# Worm gear screw jack for lifting tables

**Who and why**
Lifting table builders need a compact unit that turns a motor's or handwheel's rotation into slow, straight movement of a guided load. Volume: 1,500 a year.

**Targets**
- Push and pull 25 kN over a stroke of at least 250 mm.
- Move 0.25 mm or less per input turn, and at least 250 mm/min at 1,500 rpm.
- Start full load with 10 Nm or less at the input.
- Hold the load at rest without a brake; the table adds one where there is vibration.
- When new, shift 0.4 mm or less as the force reverses.
- Run 6 minutes in any hour at full load, case below 90 °C.
- Take 380 N sideways at the middle of a shaft end.
- Weigh 25 kg or less.

**Interfaces**
- Frame, on either face: four M12 bolts on 120 (across) x 129 mm. Screw line midway across, 46.5 mm above the lower pair. Plate opening 75 mm.
- Load: fork 40 mm wide, pin 30 mm. Cheeks reach 28 mm from the pin towards the jack; the fork's floor is 35 mm beyond the pin.
- Input, square to the screw: two ends 18 k6 x 37.5 mm, 6 mm key (DIN 6885), M6 end thread. One may drive a second jack.
- Motor adaptor, both ends: five M6 holes on a 79 mm circle, at 0, 24, 156, 180 and 270° from horizontal.

**Room**
- Body: 170 mm along the input, 120 between the mounting faces, 175 high. Input shaft: 260 tip to tip.
- Drawn in: pin within 135 mm of the near mounting face; nothing over 360 mm beyond the far one.

**Surroundings**
- Indoors, 5 to 30 °C, dusty. Greasing at most monthly.
- The table guides the load, stops it turning, has limit switches, and guards the screw and shafts.

**Maker**
A machine shop that buys castings. It cannot grind threads, and its gear hobber feeds only along the wheel's axis.

The designer's answer:

**What the load asks**

The jack sees 25 kN both ways, so the thrust path must work in both directions. Sliding friction may lie anywhere from 0.12 to 0.17 at starting, so I size torque at 0.17 and strength at full load.

**1. Holding without a brake**

A ball screw would cut the torque but leave the worm alone to hold the load. I use a sliding trapezoidal screw, Tr30x6, with a lead angle of atan(6 / (π x 27)) = 4.05°. The worm has one start, at atan(6.75 / (π x 25.5)) = 4.8°. Friction of 0.12 corresponds to about 7°, so both lock. A two-start worm of this size would stand at 9.6° and could be driven back.

With 30 wheel teeth, one input turn moves the load 6 / 30 = 0.2 mm, or 300 mm/min at 1,500 rpm.

**2. A screw that slides, not one that turns**

A turning screw with a travelling nut would always stand its full stroke out of the body. With the load drawn in, it would run through the fork's floor, 35 mm beyond the pin. So the nut turns in the body and the screw slides through it. The price is free room behind the jack.

**3. Screw size: buckling against torque**

- Tr24x5 has a root of 18.5 mm. At 250 mm stroke, with the eye treated as free, it buckles at 26 kN: no margin.
- Tr40x7 needs 109 Nm at the nut with friction 0.17, which is 11.6 Nm at the input through the same gear. That is over the limit.
- Tr30x6 needs 25 kN x 13.5 mm x tan(14.0°) = 84 Nm at the nut and 9.0 Nm at the worm. Its root of 23 mm buckles at π² x 210,000 x 13,700 / (4 x 376²) = 50 kN, at its full stroke.

The screw's thread is 452 mm long. The body measures 165 mm over its collars, which leaves 287 mm of stroke with both guide bushes engaged.

A stop ring behind the thread ends the stroke there. Without it, the screw would run out of the nut and drop the load if the limit switches failed. The ring is 39 mm across, which clears the grease nipple by 1 mm, and sits on an M20x1.5 stud with a 5 mm spring pin through both. It holds 50 kN: even if all of that passed the pin's hole, 50,000 / 168 = 298 MPa would stay below the yield of about 305.

**4. Wheel and nut in one piece**

A separate nut would need a joint for 25 kN and 84 Nm. One piece of CuAl10 bronze avoids it, though a worn nut then takes the gear with it. The thread is fully formed over 71 mm, so pressure is 25,000 / (254 x 71 / 6) = 8.3 MPa.

Thrust ball bearings would need extra radial bearings for the tooth force. Two opposed 32009 X taper roller bearings take both loads.

**5. A mesh between fixed bolts**

The bolt pattern limits the centre distance. At 45 mm, about 3.4 mm of iron remains between the worm bore's circlip groove and an upper bolt hole. At 50 mm they would break into each other.

A plain helical wheel would suit the shop's hobber but touches the worm almost at a point. I throat the wheel so that it wraps the worm. Contact pressure is then an estimated 430 MPa, still to be tested.

Quenching would distort the worm, and the shop cannot grind the thread afterwards. So the shaft is 42CrMo4, nitrided, with polished flanks.

**6. Covers that also adjust**

Flanged covers would not pass the frame's 75 mm opening, and would need shim packs. I screw an M90x2 cover into each face, sunk 0.5 mm, with only a 66 mm collar standing out. A pilot centres it, because a thread does not.

Turning the two covers centres the throat under the worm and removes the bearing play. Set screws with brass pads lock them at any angle.

**7. An eye that must not unscrew**

The eye must pass the nut torque to the screw. Its M20x1.5 stud is tightened to 100 Nm, which clamps with about 100 / (0.2 x 0.020) = 25 kN. A full pull uses up most of that clamp, so I count only an 8 mm spring pin through eye and stud. Two M12 cup-point set screws would hold an estimated 88 Nm, too close to the worst 84 Nm; if they slipped, the eye could unscrew and drop the load.

The pin crosses a plain land of 17.6 mm. It carries 84 / 0.0176 = 4.8 kN on each side and can bear over 20 kN. Beside its hole the stud sees 84,000 / (1,070 - 8 x 17.6² / 6) = 128 MPa of shear. At most a quarter of the pull reaches the thread beyond the land, which adds 6,250 / 102 = 61 MPa. Together they make 230 MPa, below the yield of about 305.

**8. Two greases kept apart**

The screw picks up dust and the nut sheds bronze. An O-ring round each end of the wheel keeps both out of the gear room, which holds about 0.3 litre of grease for life. A nipple in the rear collar feeds the screw through a duct and a ring groove at the nut's mouth.

**9. The body**

The housing is cast iron, 147 x 105 x 153 mm. The mass limit allows iron, and at 1,500 a year a cored casting saves milling out the gear room.

**Making**

- **Housing:** sand cast with a rounded core and machining stock. Both cover seats are turned in one chucking, and the worm bore is set from them.
- **Covers (C45):** turned, with pilot, thread and seats in one chucking, then blackened. The rear one adds the grease duct.
- **Guide bushes (CuSn12):** turned from tube, bore and outside together.
- **Worm wheel:** turned from centrifugally cast tube and threaded. The teeth are milled on five axes, located on the bearing seats.
- **Worm shaft:** turned with necks beside the thread for tool run-out, keyways milled, nitrided, seats ground.
- **Lifting screw (C45):** thread cut between collet and tailstock, studs turned last.
- **Rod eye (C45):** turned, milled, drilled in a jig, blackened.
- **Stop ring (C45):** turned, tapped, cross-drilled, blackened.
- **Bought:** taper bearings, 6205 ball bearings, shims, circlips, shaft seals, O-rings, keys, set screws, spring pins, nipple, filler plug.

**Assembly**

1. Press a bush into each cover, fit its O-ring, then press in the bearing cup. Press the cones onto the wheel and the ball bearings onto the worm.
2. Slide the worm in. Fit shims for 0.1 mm end float, then circlips and seals.
3. Pass the wheel in 6.5 mm low. It clears the worm by 1.1 mm; then it lifts into mesh.
4. Screw in both covers, set them by the tooth marking, and lock them.
5. Fit the keys, grease, plug and nipple.
6. Wind the screw through, then fit the eye and the stop ring with thread locker. Drill the studs through the cross holes of both, and drive in the spring pins.

**Check against the brief**

- **25 kN both ways:** not fully shown; the tooth contact is to be tested. The worst place under steady load is the screw's shoulder, where the thread leaves about 180 mm²: clamp plus push gives 50,000 / 180 = 280 MPa, below the yield of about 305 for C45 of this thickness. But the clamp rests on an assumed factor of 0.2, and above 30 kN the shoulder would yield. The clamp has to be measured, and the tightening torque lowered if need be. Fatigue of the eye's stud beside its pin's hole, where the torque reverses, has still to be worked out; if it falls short, the screw needs a stronger steel.
- **Stroke:** met, 287 mm up to the stop ring.
- **Travel and speed:** met, 0.2 mm a turn and 300 mm/min.
- **Starting torque:** not shown yet. The sum is 9.4 Nm at friction 0.17, including an estimated 0.4 for seals and bearings. That drag has to be measured; above 1.0 Nm, the seals must change.
- **Holding at rest:** met by the lead angles.
- **Shift on reversal:** 0.14 mm of thread play as dimensioned, with bearing play set out; to be measured.
- **Duty and heat:** missed by the sum, and to be tested. At friction 0.12 the loss is about 820 W, or 82 W averaged over the hour. Over 0.11 m² at 15 W/m²K that is 50 K, so 80 °C on average. Six minutes in one run, or friction of 0.17, could exceed 90 °C. One run warms the jack by 820 x 360 / (18.8 x 480) = 33 K, half of it above that average: about 96 °C. The housing needs cast cooling ribs within the body's room, at some cost in mass. Their area waits for the running friction to be measured: at 0.17 the loss is 9.4 x 157 - 125 = 1,350 W, which by the same sums makes 139 °C and may be more than ribs can shed; a fan would then have to be added.
- **380 N on a shaft end:** met. Alone, it stresses the 20 mm neck inside the bearing most, with 380 x 41.75 x (88.5 / 108) / 785 = 17 MPa. With the tooth forces at full load, the worst place is the worm's root, at about 55,000 / 809 = 68 MPa; tempered 42CrMo4 of this thickness yields at about 750.
- **Second jack:** met. 20 Nm gives about 35 MPa beside the keyway, where the steel yields in shear at about 430.
- **Mass:** met as drawn, 18.8 kg; the ribs may add up to 6.2.
- **Body and shaft:** met, 147 x 153 mm with 105 mm between the mounting faces, and 229 mm tip to tip.
- **Drawn in:** met, pin at 117 mm and tail at 337 mm.
- **Frame, fork, input and adaptor:** met. The collars are 66 mm, and the eye is 38 mm wide.
- **Monthly greasing:** to be tested in dust, because the screw has no wiper. If the grease fails sooner, each collar needs one.

**Weak spots**

- With friction 0.12, the stop ring's 50 kN answers to 2 x 5.64 + 0.4 = 11.7 Nm at the input. Many motors give more when they stall, and could tear the ring off and drop the load. The manual therefore asks for a slip clutch set to 11 Nm between motor and jack.
- That clutch protects the ring only on a single jack whose load does not pull outwards. At 11 Nm the nut pushes with 25 x (11 - 0.4) / 5.64 = 47 kN, and a pull of 25 kN makes that 72 kN on the ring. With a second jack the clutch must pass 2 x 9.4 = 18.8 Nm; if all of it reaches one jack, the ring sees 25 x (18.8 - 0.4) / 5.64 = 82 kN even without a pull. In both cases the ring could tear off, so the manual asks for a second outward limit switch that cuts the motor's power by itself. The brief provides neither clutch nor second switch, so the buyer has still to be asked for both. A run into the ring at full speed is still to be tested, with and without a pull.
- Milling the teeth takes an estimated 83 minutes a wheel, over 2,000 hours a year. Hobbing with radial infeed is the first tooling to add.

The model that follows still lacks the ribs. They hold up its release, because without them the duty is missed.

design.py (build123d, millimetres) builds the pieces and their assembly, and ends with product, the parts list, where each made piece names the folder of its shop programs. Its other words: bodies: what moves as one, the first standing still; joins: how the copies of a body hold; joints: a tree, each at 0 in the pose drawn; flexible: thin and springy; stops: copies that meet at the end of a range; couples: gears, screws, belts and cables; order: each copy with the way it comes from, and how far; show: about six seconds of the product at work; stands: false if it is held, hung or bolted down; mounted: what a wall, door or bench holds; part_of: the larger machine; carries: the load of its use; yearly: how many are made in a year; spec: the ratings, loads, sizes and flows of such a product; lead: screwed in along its way; fills: oil, gas, sand, potting or vacuum in a vessel, not drawn; tolerances: datums, sizes and fits that matter, by piece.

FILE: design.py
"""Cubic worm gear screw jack with a translating screw: 25 kN, 30:1, 0.2 mm a turn of the input."""
from math import asin, cos, degrees, hypot, pi, radians, sin, sqrt, tan

from build123d import *


# Lifting screw and nut, Tr30x6 right hand (DIN 103)
SCREW_D, LEAD, TR_ANGLE = 30, 6, 30
SCREW_ROOT, NUT_BORE, NUT_ROOT, NUT_MOUTH, NUT_CHAMFER = 23, 24, 31, 32, 2.5
TR_TIP = 2  # width of the groove's floor
SCREW_L, SCREW_CHAMFER, TAIL_D, TAIL_L = 452, 1, 22, 2  # the tail is chamfered to below the root
REACH = 198  # middle of the housing to the eye's shoulder
STUD_D, STUD_PITCH, STUD_L, STUD_CHAMFER = 20, 1.5, 46, 1.5  # M20x1.5, tightened to 100 Nm with thread locker
STUD_RELIEF_D, STUD_RELIEF_L = 17.6, 4
# A spring pin crosses a plain land of the stud, which is drilled at whatever angle the eye comes tight
LAND_AT, LAND_L = 32, 12
EYE_PIN_D, EYE_PIN_L, PIN_SPRING = 8, 55, 0.02  # ISO 8752
# Stop ring, on a second M20x1.5 stud behind the thread; it passes the grease nipple
RING_D, RING_L = 39, 20
RING_PIN_D, RING_PIN_L, RING_PIN_AT = 5, 35, 14  # ISO 8752

# Worm gear ZA (DIN 3975), one start, right hand
MODULE, TEETH, PRESSURE_ANGLE, BACKLASH = 2.15, 30, 20, 0.2  # the lead angle is 4.8 degrees, so it locks itself at rest
CENTRES, TIP_ROOM = 45, 0.5
WHEEL_D = MODULE * TEETH
WORM_D = 2 * CENTRES - WHEEL_D
WORM_TIP, WORM_ROOT, WORM_LEAD = WORM_D + 2 * MODULE, WORM_D - 2 * (MODULE + TIP_ROOM), pi * MODULE
WORM_GAP = round(WORM_LEAD / 2 + BACKLASH - (WORM_D - WORM_ROOT) * tan(radians(PRESSURE_ANGLE)), 2)  # width of the groove's floor
WORM_L = 40
RIM_D, RIM_W, RIM_CHAMFER, THROAT_R = 71, 19, 1, WORM_D / 2 - MODULE
WHEEL_SHOULDER_D, WHEEL_SHOULDER = 53, 18

# Bearings, seals and rings
TAPER_BORE, TAPER_D, TAPER_W, CUP_W = 45, 75, 20, 15.5  # 32009 X (ISO 355)
RACE_SMALL, RACE_LARGE = 61, 69
HUB_D, CUP_SEAT = TAPER_BORE + 0.035, TAPER_D - 0.035  # p6 and P7
BALL_BORE, BALL_D, BALL_W, BALL_RING = 25, 52, 15, 33.6  # 6205
JOURNAL_D, BALL_SEAT = BALL_BORE + 0.007, BALL_D + 0.015  # k5 and H7: the outer rings slide
BALL_AT = 46.5  # inner face, from the middle
SHIM_BORE, SHIM_T, END_FLOAT = 42, 0.5, 0.1  # DIN 988; the thickness is picked to leave the worm this end float
CLIP_D, CLIP_T, CLIP_GROOVE_W = 55, 2, 2.15  # DIN 472 for a bore of 52
CLIP_AT = BALL_AT + BALL_W + END_FLOAT / 2 + SHIM_T
SEAL_D, SEAL_W = BALL_D + 0.25, 7  # DIN 3760, pressed in as far as the circlip
TRACK_D = BALL_BORE - 0.07  # within the seal's 25 h11 (DIN 3760); the bearing slips over the lip's track
HUB_END = WHEEL_SHOULDER + TAPER_W
NOSE_D, NOSE_END, CORD = 40, 51, 3  # an O-ring on each nose of the wheel keeps the gear's grease apart from the screw
LEAD_IN = 2.5  # for lips and O-rings: so long, and so much off the diameter

# Housing
WIDTH, DEPTH, HEIGHT, AXIS_H, EDGE = 147, 105, 153, 57, 1.5
TOP, MIDDLE = HEIGHT - AXIS_H, HEIGHT / 2 - AXIS_H
BOLT_D, BOLT_X, BOLT_Z, BOLT_EDGE = 13.5, 120, 129, 10.5  # four M12 bolts
BOLTS = [(x * BOLT_X / 2, BOLT_EDGE - AXIS_H + z * BOLT_Z) for x in (-1, 1) for z in (0, 1)]
ROOM_D, ROOM_W, ROOM_DEPTH, ROOM_TOP, ROOM_R = 98, 86, 56, 78, 6  # cored gear room
FLANGE_TAP, FLANGE_TAP_L, FLANGE_DRILL_L, FLANGE_PCD = 6, 12, 16, 79  # for a motor adaptor
FLANGE_HOLES = [(FLANGE_PCD / 2 * cos(radians(a)), CENTRES + FLANGE_PCD / 2 * sin(radians(a))) for a in (0, 24, 156, 180, 270)]
LOCK_D, LOCK_PITCH, LOCK_Y = 10, 1.5, 39.5  # holes for the set screws that lock the covers
LOCK_L, LOCK_HEX, PAD_D, PAD_L = 16, 5, 6, 2
PLUG_D, PLUG_PITCH, PLUG_L, PLUG_HEX, PLUG_MOUTH, PLUG_RECESS = 33.25, 2.309, 12, 17, 37, 0.5  # G1 port (ISO 228); the plug's taper is drawn parallel
MOUTH, MOUTH_ANGLE = 1, 60  # lead-in of the worm's bore
FIELD_DEPTH, FIELD_R = 1.5, 1.5
FIELDS = [(-42, 35.5, 36, 7), (42, 35.5, 36, 7), (41, 24.5, 13, 5), (31.5, 15.5, 7, 5), (50.5, 15.5, 7, 5), (33, 4, 10, 5),
          (49.5, 4, 9, 5), (41, -12.5, 26, 5), (38, -30, 20, 4), (50.5, -36, 7, 4)]  # sunk marking fields: x, y, length, width

# Covers and guide bushes
COVER_D, COVER_PITCH, COVER_CHAMFER, COVER_THREAD_END = 90, 2, 1, -17.5  # M90x2
COVER_SUNK = 0.5  # below the mounting face, for the tolerances of the bearings
PILOT_BORE, PILOT_PLAY, PILOT_END = 87, 0.07, 34  # H7/f6, which centres the cover
RUNOUT_D, RUNOUT_W = 90.5, 4  # relief between the pilot bore and the thread
COLLAR_D, COLLAR_L, COLLAR_BORE = 66, 30, 31
SEAT_AT = HUB_END - DEPTH / 2  # floor of the cup's seat
COVER_L = CUP_W - SEAT_AT
CAGE_D, CAGE_AT = 67, SEAT_AT + 4.5  # the load bearing's cage needs 4
NOSE_BORE, GLAND_D, GROOVE_W, GLAND_AT = NOSE_D + 0.2, 45.2, 4, CAGE_AT + 1.5  # the O-ring is squeezed by 13%
GALLERY_D, GALLERY_AT = 48, GLAND_AT + GROOVE_W + 1.5  # a ring of grease round the screw at the nut's mouth
SPANNER_D, SPANNER_PCD, SPANNER_L = 5, 48, 6  # holes for a pin spanner
NIPPLE_D, NIPPLE_PITCH, NIPPLE_L, NIPPLE_TAP_L, NIPPLE_R = 6, 1, 5.5, 8, 24.5  # DIN 71412 A
DUCT_D, DUCT_L = NIPPLE_D - NIPPLE_PITCH, COLLAR_L - GALLERY_AT - GROOVE_W / 2
BUSH_D, BUSH_L, BUSH_PLAY, PRESS = 36, 26, 0.25, 0.05  # pressing takes 0.05 off the play
BUSH_AT = GALLERY_AT + GROOVE_W + 1
BREAK = 0.5  # broken edges

# Worm shaft
END_D, END_L, END_CHAMFER, JOURNAL_END = 18, 37.5, 1, 77  # keyed shaft 18 k6
SHAFT_END = JOURNAL_END + END_L
NECK_D, SHOULDER_D, SHOULDER_AT = 20, 31, 40
NECK_FROM, NECK_TO = (WORM_L + WORM_TIP - NECK_D) / 2, SHOULDER_AT - (SHOULDER_D - NECK_D) / 2
UNDERCUT, UNDERCUT_W = 0.6, 2  # run-out for the grinding wheel, off the diameter
END_TAP, END_TAP_L, END_DRILL_L, END_SINK = 6, 16, 21, 10  # DIN 332 D M6
KEY_W, KEY_L, KEYWAY_DEPTH = 6, 32, 3.5  # DIN 6885 A
KEYWAY_W = KEY_W - 0.025  # P9
KEY_AT = JOURNAL_END + END_L / 2

# Rod eye
EYE_D, EYE_L, EYE_CHAMFER = 57, 117, 1
FLATS, FLATS_L, PIN_D, PIN_AT, PIN_CHAMFER = 38, 61, 30, 87, 2  # for a clevis pin of 30 (ISO 2341)
EYE_TAP_L, EYE_DRILL_L = 49, 55

ON_BASE = (Align.CENTER, Align.CENTER, Align.MIN)
UNDER = (Align.CENTER, Align.CENTER, Align.MAX)


def section(*points):
    """The half section of a turned shape, from points (diameter, z)."""
    return Face(Wire.make_polygon([(d / 2, 0, z) for d, z in points]))


def undercut(d, z):
    return [(d - UNDERCUT, z), (d - UNDERCUT, z + UNDERCUT_W), (d, z + UNDERCUT_W)]


def both_ends(half):
    """An outline and its mirror image about z = 0."""
    return half + [(d, -z) for d, z in reversed(half)]


def helical_groove(floor_d, mouth_d, floor_w, angle, lead, start, turns):
    """Turns of a right-hand thread groove about Z; the first begins on +X at z = start."""
    mouth_w = floor_w + abs(mouth_d - floor_d) * tan(radians(angle / 2))
    groove = section(*both_ends([(floor_d, floor_w / 2), (mouth_d, mouth_w / 2)]))
    turn = Solid.sweep(groove, Edge.make_helix(lead, lead, floor_d / 2), is_frenet=True)
    return [Pos(Z=start + k * lead) * turn for k in range(turns)]


def make_gear_room():
    with BuildPart() as room:
        with BuildSketch(Plane.XZ) as outline:
            Circle(ROOM_D / 2)
            Rectangle(ROOM_W, ROOM_TOP, align=(Align.CENTER, Align.MIN))
            fillet(outline.vertices().filter_by_position(Axis.Y, 1, ROOM_TOP), 2 * ROOM_R)
        extrude(amount=ROOM_DEPTH / 2, both=True)
        fillet(room.faces().filter_by(Axis.Y).edges(), ROOM_R)
    return room.part


def make_housing():
    """Origin on the screw's axis (Y), in the plane of the worm (along X)."""
    room = make_gear_room()
    with BuildPart() as housing:
        with Locations((0, 0, MIDDLE)):
            Box(WIDTH, DEPTH, HEIGHT)
        chamfer(housing.edges().filter_by(Axis.Y), EDGE)
        add(room, mode=Mode.SUBTRACT)
        with BuildSketch(Plane.XZ):
            Circle(PILOT_BORE / 2)
            with Locations(BOLTS):
                Circle(BOLT_D / 2)
        extrude(amount=DEPTH, both=True, mode=Mode.SUBTRACT)
        for side in (-1, 1):
            with Locations(Plane((0, side * PILOT_END, 0), z_dir=(0, side, 0))):
                Cylinder(RUNOUT_D / 2, RUNOUT_W, align=ON_BASE, mode=Mode.SUBTRACT)
                Cylinder(COVER_D / 2, DEPTH / 2, align=ON_BASE, mode=Mode.SUBTRACT)
            face = Plane((side * WIDTH / 2, 0, 0), x_dir=(0, side, 0), z_dir=(side, 0, 0))
            with Locations(face * Pos(0, CENTRES)):
                CounterSinkHole(BALL_SEAT / 2, BALL_D / 2 + MOUTH, WIDTH / 2, MOUTH_ANGLE)
            with Locations(face * Pos(0, CENTRES, CLIP_AT + CLIP_T - WIDTH / 2)):
                Cylinder(CLIP_D / 2, CLIP_GROOVE_W, align=UNDER, mode=Mode.SUBTRACT)
            with Locations([face * Pos(*place) for place in FLANGE_HOLES]):
                Hole(FLANGE_TAP / 2, FLANGE_TAP_L)
                Hole((FLANGE_TAP - 1) / 2, FLANGE_DRILL_L)
        with BuildSketch(Plane.YZ):
            with GridLocations(2 * LOCK_Y, 0, 2, 1):
                Circle(LOCK_D / 2)
        extrude(amount=-WIDTH, mode=Mode.SUBTRACT)
        with Locations((0, 0, TOP)):
            CounterSinkHole(PLUG_D / 2, PLUG_MOUTH / 2, TOP - CENTRES, 90)
        with BuildSketch(Plane.XY.offset(TOP)):
            for x, y, length, width in FIELDS:
                with Locations((x, y)):
                    RectangleRounded(length, width, FIELD_R)
        extrude(amount=-FIELD_DEPTH, mode=Mode.SUBTRACT)
    return housing.part


def make_cover():
    """z = 0 at the housing's face; the collar points to +Z."""
    pilot, c = PILOT_BORE - PILOT_PLAY, COVER_CHAMFER
    with BuildPart() as cover:
        revolve(section((0, -COVER_L), (pilot - 2 * c, -COVER_L), (pilot, c - COVER_L), (pilot, COVER_THREAD_END), (COVER_D, COVER_THREAD_END + c),
                        (COVER_D, -COVER_SUNK - c), (COVER_D - 2 * c, -COVER_SUNK), (COLLAR_D, -COVER_SUNK), (COLLAR_D, COLLAR_L), (0, COLLAR_L)))
        for d, floor in ((CUP_SEAT, SEAT_AT), (CAGE_D, CAGE_AT), (NOSE_BORE, BUSH_AT), (BUSH_D, BUSH_AT + BUSH_L), (COLLAR_BORE, COLLAR_L)):
            with Locations((0, 0, -COVER_L)):
                Cylinder(d / 2, COVER_L + floor, align=ON_BASE, mode=Mode.SUBTRACT)
        for d, z in ((GLAND_D, GLAND_AT), (GALLERY_D, GALLERY_AT)):
            with Locations((0, 0, z)):
                Cylinder(d / 2, GROOVE_W, align=ON_BASE, mode=Mode.SUBTRACT)
        corners = (COLLAR_D, COLLAR_L), (TAPER_D, -COVER_L), (NOSE_D, CAGE_AT), (BUSH_D, BUSH_AT)
        chamfer(cover.edges().filter_by(GeomType.CIRCLE).filter_by(lambda e: (round(2 * e.radius), round(e.arc_center.Z, 1)) in corners), BREAK)
        with Locations((0, 0, COLLAR_L)), PolarLocations(SPANNER_PCD / 2, 2, 90):
            Cylinder(SPANNER_D / 2, SPANNER_L, align=UNDER, mode=Mode.SUBTRACT)
    return cover.part


def make_rear_cover():
    """A cover with a duct from the grease nipple to the gallery."""
    plain = make_cover()
    with BuildPart() as cover:
        add(plain)
        with Locations((NIPPLE_R, 0, COLLAR_L)):
            Hole(NIPPLE_D / 2, NIPPLE_TAP_L)
            Hole(DUCT_D / 2, DUCT_L)
        with Locations((NIPPLE_R, 0, COLLAR_L - DUCT_L)):
            Cone(0, DUCT_D / 2, 0.3 * DUCT_D, align=UNDER, mode=Mode.SUBTRACT)
    return cover.part


def make_guide_bush():
    with BuildPart() as bush:
        Cylinder((BUSH_D + PRESS) / 2, BUSH_L, align=ON_BASE)
        Hole((SCREW_D + BUSH_PLAY) / 2)
        chamfer(bush.edges().filter_by(GeomType.CIRCLE), BREAK)
    return bush.part


def flank_point(z, depth, side):
    """Where the worm's flank, so far outside its pitch line, touches the wheel at height z. There the worm's section is a rolling rack."""
    reach, lean = WORM_D / 2 + depth, tan(radians(PRESSURE_ANGLE))
    r = hypot(reach, z)
    along = side * (WORM_LEAD / 4 + (WORM_D / 2 - r) * lean) + MODULE / 2 * asin(z / r)
    touch = depth / (side * lean * reach / r + MODULE / 2 * z / r ** 2)  # here the flank's normal meets the pitch point
    return Vector(CENTRES - reach, touch).rotate(Axis.Z, degrees(2 * (along - touch) / WHEEL_D))


def make_tooth_gap():
    """The wheel's gap on +X, which wraps the worm."""
    tip, floor = WORM_TIP / 2, WORM_TIP / 2 + TIP_ROOM
    with BuildPart() as gap:
        for z in [(RIM_W + 1) * k / 8 for k in range(-4, 5)]:
            first, last = (WHEEL_D - RIM_D) / 2, sqrt(tip ** 2 - z ** 2) - WORM_D / 2
            left, right = ([flank_point(z, first + (last - first) * k / 5, side) for k in range(6)] for side in (1, -1))
            root = Vector(CENTRES - sqrt(floor ** 2 - z ** 2), 0).rotate(Axis.Z, degrees(asin(z / floor)) / TEETH)
            with BuildSketch(Plane.XY.offset(z)):
                with BuildLine():
                    Spline(left)
                    ThreePointArc(left[-1], root, right[-1])
                    Spline(right[::-1])
                    Line(right[0], left[0])
                make_face()
        loft()
    return gap.part


def make_worm_wheel():
    """Throated wheel and nut in one."""
    gap = make_tooth_gap()
    turns = 2 * (HUB_END // LEAD + 2)
    thread = helical_groove(NUT_ROOT, NUT_BORE - 1, TR_TIP, TR_ANGLE, LEAD, -turns / 2 * LEAD, turns)
    with BuildPart() as wheel:
        revolve(section(*both_ends([
            (RIM_D, RIM_W / 2 - RIM_CHAMFER), (RIM_D - 2 * RIM_CHAMFER, RIM_W / 2), (WHEEL_SHOULDER_D, RIM_W / 2), (WHEEL_SHOULDER_D, WHEEL_SHOULDER),
            (HUB_D, WHEEL_SHOULDER), (HUB_D, HUB_END - BREAK), (HUB_D - 2 * BREAK, HUB_END), (NOSE_D, HUB_END),
            (NOSE_D, NOSE_END - LEAD_IN), (NOSE_D - LEAD_IN, NOSE_END), (0, NOSE_END)])))
        Torus(CENTRES, THROAT_R, mode=Mode.SUBTRACT)
        with PolarLocations(0, TEETH, 90):
            add(gap, mode=Mode.SUBTRACT)
        revolve(section(*both_ends([(NUT_BORE, HUB_END - NUT_CHAMFER), (NUT_MOUTH, HUB_END), (NUT_MOUTH, NOSE_END), (0, NOSE_END)])), mode=Mode.SUBTRACT)
        add(thread, mode=Mode.SUBTRACT)
    return wheel.part


def make_worm_shaft():
    """Along Z, with the keyways toward -X."""
    turns = 2 * int(NECK_FROM / WORM_LEAD + 1) + 1
    thread = helical_groove(WORM_ROOT, WORM_TIP + 1, WORM_GAP, 2 * PRESSURE_ANGLE, WORM_LEAD, -turns / 2 * WORM_LEAD, turns)
    with BuildPart() as shaft:
        revolve(section(*both_ends([
            (WORM_TIP, WORM_L / 2), (NECK_D, NECK_FROM), (NECK_D, NECK_TO), (SHOULDER_D, SHOULDER_AT), (SHOULDER_D, BALL_AT),
            *undercut(JOURNAL_D, BALL_AT), (JOURNAL_D, BALL_AT + BALL_W), (TRACK_D, BALL_AT + BALL_W + BREAK),
            (TRACK_D, JOURNAL_END - LEAD_IN), (TRACK_D - LEAD_IN, JOURNAL_END),
            *undercut(END_D, JOURNAL_END), (END_D, SHAFT_END - END_CHAMFER), (END_D - 2 * END_CHAMFER, SHAFT_END), (0, SHAFT_END)])))
        add(thread, mode=Mode.SUBTRACT)
        with Locations(Plane.XY.offset(SHAFT_END), Plane.YX.offset(SHAFT_END)):
            CounterSinkHole(END_TAP / 2, END_SINK / 2, END_TAP_L, 60)
            Hole((END_TAP - 1) / 2, END_DRILL_L)
        with BuildSketch(Plane.YZ.offset(KEYWAY_DEPTH - END_D / 2)):
            with GridLocations(0, 2 * KEY_AT, 1, 2):
                SlotOverall(KEY_L, KEYWAY_W, rotation=90)
        extrude(amount=-KEY_W, mode=Mode.SUBTRACT)
    return shaft.part


def make_lifting_screw():
    """z = 0 at the shoulder; the stud for the eye points to -Z, the one for the stop ring to +Z."""
    thread = helical_groove(SCREW_ROOT, SCREW_D + 1, TR_TIP, TR_ANGLE, LEAD, (REACH + LEAD / 2) % LEAD - 2 * LEAD, SCREW_L // LEAD + 3)
    with BuildPart() as screw:
        revolve(section((0, 0), (SCREW_D - 2 * SCREW_CHAMFER, 0), (SCREW_D, SCREW_CHAMFER),
                        (SCREW_D, SCREW_L - TAIL_L), (TAIL_D, SCREW_L), (0, SCREW_L)))
        add(thread, mode=Mode.SUBTRACT)
        revolve(section((0, 0), (STUD_RELIEF_D, 0), (STUD_RELIEF_D, -STUD_RELIEF_L), (STUD_D, -STUD_RELIEF_L),
                        (STUD_D, STUD_CHAMFER - STUD_L), (STUD_D - 2 * STUD_CHAMFER, -STUD_L), (0, -STUD_L)))
        with BuildSketch(Plane.XZ):
            with Locations((STUD_RELIEF_D / 2, -LAND_AT)):
                Rectangle(STUD_D, LAND_L, align=(Align.MIN, Align.CENTER))
        revolve(mode=Mode.SUBTRACT)
        revolve(section((0, SCREW_L), (STUD_RELIEF_D, SCREW_L), (STUD_RELIEF_D, SCREW_L + STUD_RELIEF_L), (STUD_D, SCREW_L + STUD_RELIEF_L),
                        (STUD_D, SCREW_L + RING_L - STUD_CHAMFER), (STUD_D - 2 * STUD_CHAMFER, SCREW_L + RING_L), (0, SCREW_L + RING_L)))
        for d, z in ((EYE_PIN_D, -LAND_AT), (RING_PIN_D, SCREW_L + RING_PIN_AT)):
            with Locations(Pos(0, 0, z) * Rot(Y=90)):
                Hole(d / 2)
    return screw.part


def make_rod_eye():
    """z = 0 at the face that bears on the screw's shoulder; the pin lies along X."""
    with BuildPart() as eye:
        Cylinder(EYE_D / 2, EYE_L, align=ON_BASE)
        chamfer(eye.edges().filter_by(GeomType.CIRCLE), EYE_CHAMFER)
        with Locations((0, 0, EYE_L)), GridLocations(FLATS + EYE_D, 0, 2, 1):
            Box(EYE_D, EYE_D, FLATS_L, align=UNDER, mode=Mode.SUBTRACT)
        for side in (-1, 1):
            with Locations(Plane((side * FLATS / 2, 0, PIN_AT), z_dir=(side, 0, 0))):
                CounterSinkHole(PIN_D / 2, PIN_D / 2 + PIN_CHAMFER, FLATS, 90)
        with Locations(Plane.YX):
            CounterSinkHole(STUD_D / 2, STUD_D / 2 + BREAK, EYE_TAP_L, 90)
            Hole((STUD_D - STUD_PITCH) / 2, EYE_DRILL_L)
        with Locations(Pos(0, 0, LAND_AT) * Rot(Y=90)):
            Hole(EYE_PIN_D / 2)
    return eye.part


def make_stop_ring():
    """z = 0 at the face that meets the rear collar."""
    with BuildPart() as ring:
        Cylinder(RING_D / 2, RING_L, align=ON_BASE)
        chamfer(ring.edges().filter_by(GeomType.CIRCLE), BREAK)
        Hole(STUD_D / 2)
        with Locations(Pos(0, 0, RING_PIN_AT) * Rot(Y=90)):
            Hole(RING_PIN_D / 2)
    return ring.part


def make_spring_pin(d, length):
    """As driven in, with its slot drawn closed."""
    with BuildPart() as pin:
        Cylinder((d + PIN_SPRING) / 2, length)
        Hole(0.3 * d)
    return pin.part


def make_shim():
    with BuildPart() as shim:
        Cylinder((BALL_D - 0.1) / 2, SHIM_T, align=ON_BASE)
        Hole(SHIM_BORE / 2)
    return shim.part


def make_ball_ring(bore, outside, mode):
    with BuildPart() as ring:
        Cylinder(outside / 2, BALL_W, align=ON_BASE)
        Hole(bore / 2)
        with Locations((0, 0, BALL_W / 2)):
            Torus(BALL_RING / 2, 1, mode=mode)
    return ring.part


def make_bearing_cone():
    with BuildPart() as cone:
        revolve(section((TAPER_BORE, 0), (RACE_SMALL, 0), (RACE_LARGE, TAPER_W - CUP_W), (RACE_SMALL, TAPER_W), (TAPER_BORE, TAPER_W)))
    return cone.part


def make_bearing_cup():
    with BuildPart() as cup:
        revolve(section((RACE_LARGE, TAPER_W - CUP_W), (TAPER_D, TAPER_W - CUP_W), (TAPER_D, TAPER_W), (RACE_SMALL, TAPER_W)))
    return cup.part


def make_circlip():
    with BuildPart() as clip:
        with BuildSketch():
            Circle(CLIP_D / 2)
            with Locations((-1, 0)):
                Circle(CLIP_D / 2 - 3.7, mode=Mode.SUBTRACT)
            with Locations([Rot(Z=a) * Pos(BALL_D / 2 - 3) for a in (155, 205)]):
                Circle(3.5)
                Circle(1.25, mode=Mode.SUBTRACT)
            Rectangle(CLIP_D, 14, align=(Align.MAX, Align.CENTER), mode=Mode.SUBTRACT)
        extrude(amount=CLIP_T)
    return clip.part


def make_shaft_seal():
    """The lip and the open side face z = 0."""
    with BuildPart() as seal:
        revolve(section((SEAL_D, 0), (SEAL_D, SEAL_W), (TRACK_D + 0.4, SEAL_W), (TRACK_D + 2, 4), (TRACK_D, 2.5), (TRACK_D, 1.5),
                        (TRACK_D + 2, 0.5), (TRACK_D + 6, 0.5), (TRACK_D + 6, SEAL_W - 2), (SEAL_D - 4, SEAL_W - 2), (SEAL_D - 4, 0)))
    return seal.part


def make_key():
    with BuildPart() as key:
        with BuildSketch():
            SlotOverall(KEY_L, KEY_W)
        extrude(amount=KEY_W)
    return key.part


def make_o_ring():
    with BuildPart() as ring:
        Torus((NOSE_D + CORD) / 2, CORD / 2)
    return ring.part


def make_grease_nipple():
    """The hexagon bears on z = 0. Its ball valve is left out."""
    with BuildPart() as nipple:
        with BuildSketch():
            RegularPolygon(3.5, 6, major_radius=False)
        extrude(amount=3)
        revolve(section((0, -NIPPLE_L), (NIPPLE_D, -NIPPLE_L), (NIPPLE_D, 3), (4.5, 5.5), (6.5, 7), (4.5, 10), (0, 10)))
        Hole(1)
    return nipple.part


def make_socket_screw(d, socket, *tip):
    """A headless screw or plug: top face at z = 0; the tip is given by points (diameter, depth)."""
    with BuildPart() as screw:
        revolve(section((0, 0), (d - 2 * BREAK, 0), (d, -BREAK), *[(across, -depth) for across, depth in tip]))
        with BuildSketch():
            RegularPolygon(socket / 2, 6, major_radius=False, rotation=30)
        extrude(amount=-6, mode=Mode.SUBTRACT)
    return screw.part


if __name__ == "__main__":
    bush, o_ring, cone, cup = make_guide_bush(), make_o_ring(), make_bearing_cone(), make_bearing_cup()
    inner, outer = make_ball_ring(BALL_BORE, BALL_RING, Mode.ADD), make_ball_ring(BALL_RING, BALL_D, Mode.SUBTRACT)
    shim, clip, seal, key = make_shim(), make_circlip(), make_shaft_seal(), make_key()
    lock = make_socket_screw(LOCK_D, LOCK_HEX, (LOCK_D, LOCK_L - PAD_L), (PAD_D, LOCK_L - PAD_L), (PAD_D, LOCK_L), (0, LOCK_L))
    plug = make_socket_screw(PLUG_D, PLUG_HEX, (PLUG_D, PLUG_L), (0, PLUG_L))
    middle = Pos(Z=AXIS_H)
    front, rear = middle * Rot(X=90), middle * Rot(X=-90)
    left, right = (Pos(Z=AXIS_H + CENTRES) * Rot(Y=a) for a in (-90, 90))
    key_z = AXIS_H + CENTRES + END_D / 2 - KEYWAY_DEPTH
    assembly = Compound(children=[
        middle * make_housing(),  # Housing-1
        front * Pos(Z=DEPTH / 2) * make_cover(),  # Cover-1
        rear * Pos(Z=DEPTH / 2) * make_rear_cover(),  # Rear cover-1
        rear * Pos(NIPPLE_R, 0, DEPTH / 2 + COLLAR_L) * make_grease_nipple(),  # Grease nipple-1
        *[end * Pos(Z=DEPTH / 2 + GLAND_AT + GROOVE_W / 2) * o_ring for end in (front, rear)],  # O-ring
        *[end * Pos(Z=DEPTH / 2 + BUSH_AT) * bush for end in (front, rear)],  # Guide bush
        *[end * Pos(Z=WHEEL_SHOULDER) * cone for end in (front, rear)],  # Load bearing cone
        *[end * Pos(Z=WHEEL_SHOULDER) * cup for end in (front, rear)],  # Load bearing cup
        front * make_worm_wheel(),  # Worm wheel-1
        right * make_worm_shaft(),  # Worm shaft-1
        *[end * Pos(Z=BALL_AT) * inner for end in (left, right)],  # Worm bearing inner
        *[end * Pos(Z=BALL_AT) * outer for end in (left, right)],  # Worm bearing outer
        *[end * Pos(Z=CLIP_AT - SHIM_T) * shim for end in (left, right)],  # Shim
        *[end * Pos(Z=CLIP_AT) * clip for end in (left, right)],  # Circlip
        *[end * Pos(Z=CLIP_AT + CLIP_T) * seal for end in (left, right)],  # Shaft seal
        *[Pos(x, 0, key_z) * key for x in (-KEY_AT, KEY_AT)],  # Key
        *[middle * Pos(-COVER_D / 2 - LOCK_L, y) * Rot(Y=-90) * lock for y in (-LOCK_Y, LOCK_Y)],  # Cover set screw
        Pos(Z=HEIGHT - PLUG_RECESS) * plug,  # Filler plug-1
        rear * Pos(Z=-REACH) * make_lifting_screw(),  # Lifting screw-1
        front * Pos(Z=REACH) * make_rod_eye(),  # Rod eye-1
        front * Pos(Z=REACH + LAND_AT) * Rot(Y=90) * make_spring_pin(EYE_PIN_D, EYE_PIN_L),  # Eye pin-1
        rear * Pos(Z=SCREW_L - REACH) * make_stop_ring(),  # Stop ring-1
        rear * Pos(Z=SCREW_L - REACH + RING_PIN_AT) * Rot(Y=90) * make_spring_pin(RING_PIN_D, RING_PIN_L),  # Ring pin-1
    ])


def thread(male, d, pitch, start, end):
    return {"male": male, "d": d, "pitch": pitch, "from": start, "to": end}


def band(size, *places):
    """The tolerance of round faces about the size as drawn, each named by a point on its skin."""
    return [{"at": place, "size": size} for place in places]


def put(*copies, way, travel):
    return {"put": list(copies), "from": way, "travel": travel}


FRONT, REAR, LEFT, RIGHT, UP, DOWN = [0, -1, 0], [0, 1, 0], [-1, 0, 0], [1, 0, 0], [0, 0, 1], [0, 0, -1]
WORM_ENDS = (1, LEFT), (2, RIGHT)
RATING = 25000
TRAVEL_IN = REACH - DEPTH / 2 - COLLAR_L  # until the eye meets the collar
TRAVEL_OUT = SCREW_L - REACH - DEPTH / 2 - COLLAR_L  # until the stop ring meets the rear collar
DEGREES_PER_MM = 360 * TEETH / LEAD
COVER = {"material": "steel C45", "finish": "blackened steel",
         "threads": [thread(True, COVER_D, COVER_PITCH, [0, 0, -COVER_SUNK], [0, 0, COVER_THREAD_END])]}
product = {
    "name": "Worm gear screw jack, 25 kN",
    "yearly": 1500,
    "pieces": {
        "Housing": {"folder": "housing", "material": "cast iron", "finish": "#757c85 paint",
                    "threads": [thread(False, COVER_D, COVER_PITCH, [0, s * DEPTH / 2, 0], [0, s * (PILOT_END + RUNOUT_W), 0]) for s in (-1, 1)]},
        "Cover": {"folder": "cover", **COVER},
        "Rear cover": {"folder": "rear_cover", **COVER},
        "Guide bush": {"folder": "guide_bush", "material": "bronze CuSn12", "finish": "bronze"},
        "Worm wheel": {"folder": "worm_wheel", "material": "bronze CuAl10", "finish": "bronze"},
        "Worm shaft": {"folder": "worm_shaft", "material": "alloy steel 42CrMo4", "finish": "steel"},
        "Lifting screw": {"folder": "lifting_screw", "material": "steel C45", "finish": "steel",
                          "threads": [thread(True, STUD_D, STUD_PITCH, [0, 0, -STUD_L], [0, 0, -STUD_RELIEF_L]),
                                      thread(True, STUD_D, STUD_PITCH, [0, 0, SCREW_L + RING_L], [0, 0, SCREW_L + STUD_RELIEF_L])]},
        "Rod eye": {"folder": "rod_eye", "material": "steel C45", "finish": "blackened steel",
                    "threads": [thread(False, STUD_D, STUD_PITCH, [0, 0, 0], [0, 0, EYE_TAP_L])]},
        "Stop ring": {"folder": "stop_ring", "material": "steel C45", "finish": "blackened steel",
                      "threads": [thread(False, STUD_D, STUD_PITCH, [0, 0, 0], [0, 0, RING_L])]},
        "Load bearing cone": {"bought": "taper roller bearing 32009 X, 45x75x20", "material": "bearing steel 100Cr6", "finish": "steel", "grams": 220},
        "Load bearing cup": {"bought": "taper roller bearing 32009 X, 45x75x20", "material": "bearing steel 100Cr6", "finish": "steel", "grams": 120},
        "Worm bearing inner": {"bought": "BEARING 6205"},
        "Worm bearing outer": {"bought": "BEARING 6205"},
        "Shim": {"bought": "shim ring DIN 988 42x52x0.5", "material": "spring steel", "finish": "steel", "grams": 3},
        "Circlip": {"bought": "circlip DIN 472 52x2", "material": "spring steel", "finish": "blackened steel", "grams": 8, "flexible": True},
        "Shaft seal": {"bought": "radial shaft seal DIN 3760 AS 25x52x7 NBR", "material": "rubber NBR", "finish": "black rubber", "grams": 18},
        "Key": {"bought": "parallel key DIN 6885 A 6x6x32", "material": "steel C45", "finish": "steel", "grams": 9},
        "Cover set screw": {"bought": "set screw M10x16 with brass pad", "material": "steel", "finish": "blackened steel", "grams": 7,
                            "threads": [thread(True, LOCK_D, LOCK_PITCH, [0, 0, 0], [0, 0, PAD_L - LOCK_L])]},
        "Eye pin": {"bought": "spring pin ISO 8752 8x55", "material": "spring steel", "finish": "steel", "grams": 13},
        "Ring pin": {"bought": "spring pin ISO 8752 5x35", "material": "spring steel", "finish": "steel", "grams": 4},
        "O-ring": {"bought": f"ORING {NOSE_D}x{CORD}", "material": "rubber NBR"},
        "Grease nipple": {"bought": "grease nipple DIN 71412 A M6x1", "material": "steel", "finish": "zinc steel", "grams": 3,
                          "threads": [thread(True, NIPPLE_D, NIPPLE_PITCH, [0, 0, 0], [0, 0, -NIPPLE_L])]},
        "Filler plug": {"bought": "hexagon socket pipe plug DIN 906 R1, with thread sealant", "material": "steel", "finish": "blackened steel", "grams": 60,
                        "threads": [thread(True, PLUG_D, PLUG_PITCH, [0, 0, 0], [0, 0, -PLUG_L])]},
    },
    "tolerances": {  # bearing seats and the bushes' s6 are drawn in the middle of their bands
        "Housing": {"features": band("JS7", *[[s * x, BALL_SEAT / 2, CENTRES] for s in (-1, 1) for x in (BALL_AT + BALL_W / 2, CLIP_AT + SEAL_W)])},
        **{cover: {"features": band("JS7", [CUP_SEAT / 2, 0, SEAT_AT - CUP_W / 2]) + band("H7", [BUSH_D / 2, 0, BUSH_AT + BUSH_L / 2])}
           for cover in ("Cover", "Rear cover")},
        "Guide bush": {"features": band("js6", [(BUSH_D + PRESS) / 2, 0, BUSH_L / 2])},
        "Worm wheel": {"features": band("js6", *[[HUB_D / 2, 0, s * (HUB_END - TAPER_W / 2)] for s in (-1, 1)])},
        "Worm shaft": {"features": band("js5", *[[JOURNAL_D / 2, 0, s * (BALL_AT + BALL_W / 2)] for s in (-1, 1)])
                       + band([0, 0.012], *[[END_D / 2, 0, s * KEY_AT] for s in (-1, 1)])},  # up to the top of k6
        "Rod eye": {"features": band("H8", [0, PIN_D / 2, PIN_AT])},
    },
    "bodies": {
        "frame": ["Housing-1"],
        "worm": ["Worm shaft-1", "Worm bearing inner-1", "Worm bearing inner-2", "Key-1", "Key-2"],
        "wheel": ["Worm wheel-1", "Load bearing cone-1", "Load bearing cone-2"],
        "screw": ["Lifting screw-1", "Rod eye-1", "Eye pin-1", "Stop ring-1", "Ring pin-1"],
    },
    "joins": [join for k, cover in ((1, "Cover-1"), (2, "Rear cover-1")) for join in (
        [f"Guide bush-{k}", cover, "press"], [f"Load bearing cup-{k}", cover, "press"],
        [f"Load bearing cone-{k}", "Worm wheel-1", "press"], [f"Worm bearing inner-{k}", "Worm shaft-1", "press"],
        [f"Shaft seal-{k}", "Housing-1", "press"], [f"Circlip-{k}", "Housing-1", "snap"], [f"Key-{k}", "Worm shaft-1", "press"])]
    + [[pin, part, "press"] for pin, holder in (("Eye pin-1", "Rod eye-1"), ("Ring pin-1", "Stop ring-1")) for part in (holder, "Lifting screw-1")],
    "joints": [
        {"name": "input", "type": "hinge", "on": "frame", "moves": "worm", "at": [0, 0, AXIS_H + CENTRES], "axis": RIGHT},
        {"name": "wheel", "type": "hinge", "on": "frame", "moves": "wheel", "at": [0, 0, AXIS_H], "axis": FRONT},
        # The driven machine's limit switches end the outward stroke; the stop ring is there in case they fail.
        # The screw is free to turn in the jack, and slides only because that machine holds the eye
        {"name": "lift", "type": "slide", "on": "frame", "moves": "screw", "at": [0, 0, AXIS_H], "axis": FRONT,
         "range": [-TRAVEL_IN, TRAVEL_OUT]},
    ],
    "stops": [{"joint": "lift", "at": -TRAVEL_IN, "between": ["Rod eye-1", "Cover-1"]},
              {"joint": "lift", "at": TRAVEL_OUT, "between": ["Stop ring-1", "Rear cover-1"]}],
    "couples": [
        {"follows": "wheel", "drive": "input", "ratio": 1 / TEETH, "between": ["Worm wheel-1", "Worm shaft-1"]},
        {"follows": "lift", "drive": "wheel", "ratio": -LEAD / 360, "between": ["Lifting screw-1", "Worm wheel-1"]},
    ],
    "order": [
        {"put": ["Housing-1"]},
        *[{"group": f"cover {k}", "steps": [
            {"put": [cover]}, put(f"Guide bush-{k}", way=way, travel=70), put(f"O-ring-{k}", way=way, travel=35),
            put(f"Load bearing cup-{k}", way=way, travel=30)]} for k, cover, way in ((1, "Cover-1", REAR), (2, "Rear cover-1", FRONT))],
        {"group": "wheel", "steps": [
            {"put": ["Worm wheel-1"]}, put("Load bearing cone-1", way=FRONT, travel=40), put("Load bearing cone-2", way=REAR, travel=40)]},
        {"group": "worm", "steps": [
            {"put": ["Worm shaft-1"]}, *[put(f"Worm bearing inner-{k}", f"Worm bearing outer-{k}", way=way, travel=80) for k, way in WORM_ENDS]]},
        put("@worm", way=LEFT, travel=200),
        *[put(f"{ring}-{k}", way=way, travel=60) for ring in ("Shim", "Circlip", "Shaft seal") for k, way in WORM_ENDS],
        {"put": ["@wheel"], "path": [[0, 0, -6.5], [0, -110, 0]]},  # under the worm, then up into mesh; it comes out the same way
        put("@cover 2", way=REAR, travel=40),
        put("@cover 1", way=FRONT, travel=40),
        put("Cover set screw-1", "Cover set screw-2", way=LEFT, travel=35),  # once the covers centre the throat under the worm; both threads take sealant
        put("Key-1", "Key-2", way=UP, travel=10),
        put("Filler plug-1", way=UP, travel=20),
        put("Grease nipple-1", way=REAR, travel=10),
        {**put("Lifting screw-1", way=FRONT, travel=370), "lead": LEAD, "at": [0, 0, AXIS_H]},
        put("Rod eye-1", way=FRONT, travel=54),
        put("Eye pin-1", way=RIGHT, travel=60),
        put("Stop ring-1", way=REAR, travel=25),
        put("Ring pin-1", way=RIGHT, travel=40),
    ],
    "show": [
        {"move": {"input": -720}, "seconds": 1.5, "steady": True},
        {"move": {"input": -150 * DEGREES_PER_MM}, "seconds": 2, "steady": True},
        {"move": {"input": 100 * DEGREES_PER_MM}, "seconds": 2.5, "steady": True},
        {"move": {"input": 0}, "seconds": 1, "steady": True},
    ],
    "stands": False,
    "mounted": ["Housing-1"],
    "part_of": "lifting table",
    "fills": [{"in": "Housing-1", "of": "lithium grease", "litres": 0.3}],
    "carries": [{"on": ["Rod eye-1"], "newtons": RATING, "way": REAR}],
    "spec": {
        "size": [2 * SHAFT_END, SCREW_L + RING_L + EYE_L, HEIGHT],
        "grams": 18800,
        "mates": [*[["Worm shaft-1", f"keyed shaft {END_D}", [s * JOURNAL_END, 0, AXIS_H + CENTRES], [s, 0, 0]] for s in (-1, 1)],
                  ["Housing-1", f"holes {BOLT_X} x {BOLT_Z}"], ["Housing-1", f"PCD {FLANGE_PCD}"], ["Rod eye-1", f"clevis pin {PIN_D}"]],
        "work": [{"drive": "input", "by": "motor", "out": "lift", "travel": LEAD / TEETH, "newtons": RATING, "rated": 8700}],
        "flows": [{"of": "lithium grease", "bar": 10, "in": [NIPPLE_R, DEPTH / 2 + COLLAR_L, AXIS_H],
                   "out": [(SCREW_D + NUT_MOUTH) / 4, HUB_END, AXIS_H], "bore": 1}],
        "loads": [{"on": "Rod eye-1", "newtons": RATING, "way": FRONT, "at": [0, -REACH - PIN_AT, AXIS_H]},
                  {"on": "Worm shaft-1", "newtons": 380, "way": DOWN, "at": [-KEY_AT, 0, AXIS_H + CENTRES]},
                  {"joint": "input", "newton_metres": 8.7}],
    },
}
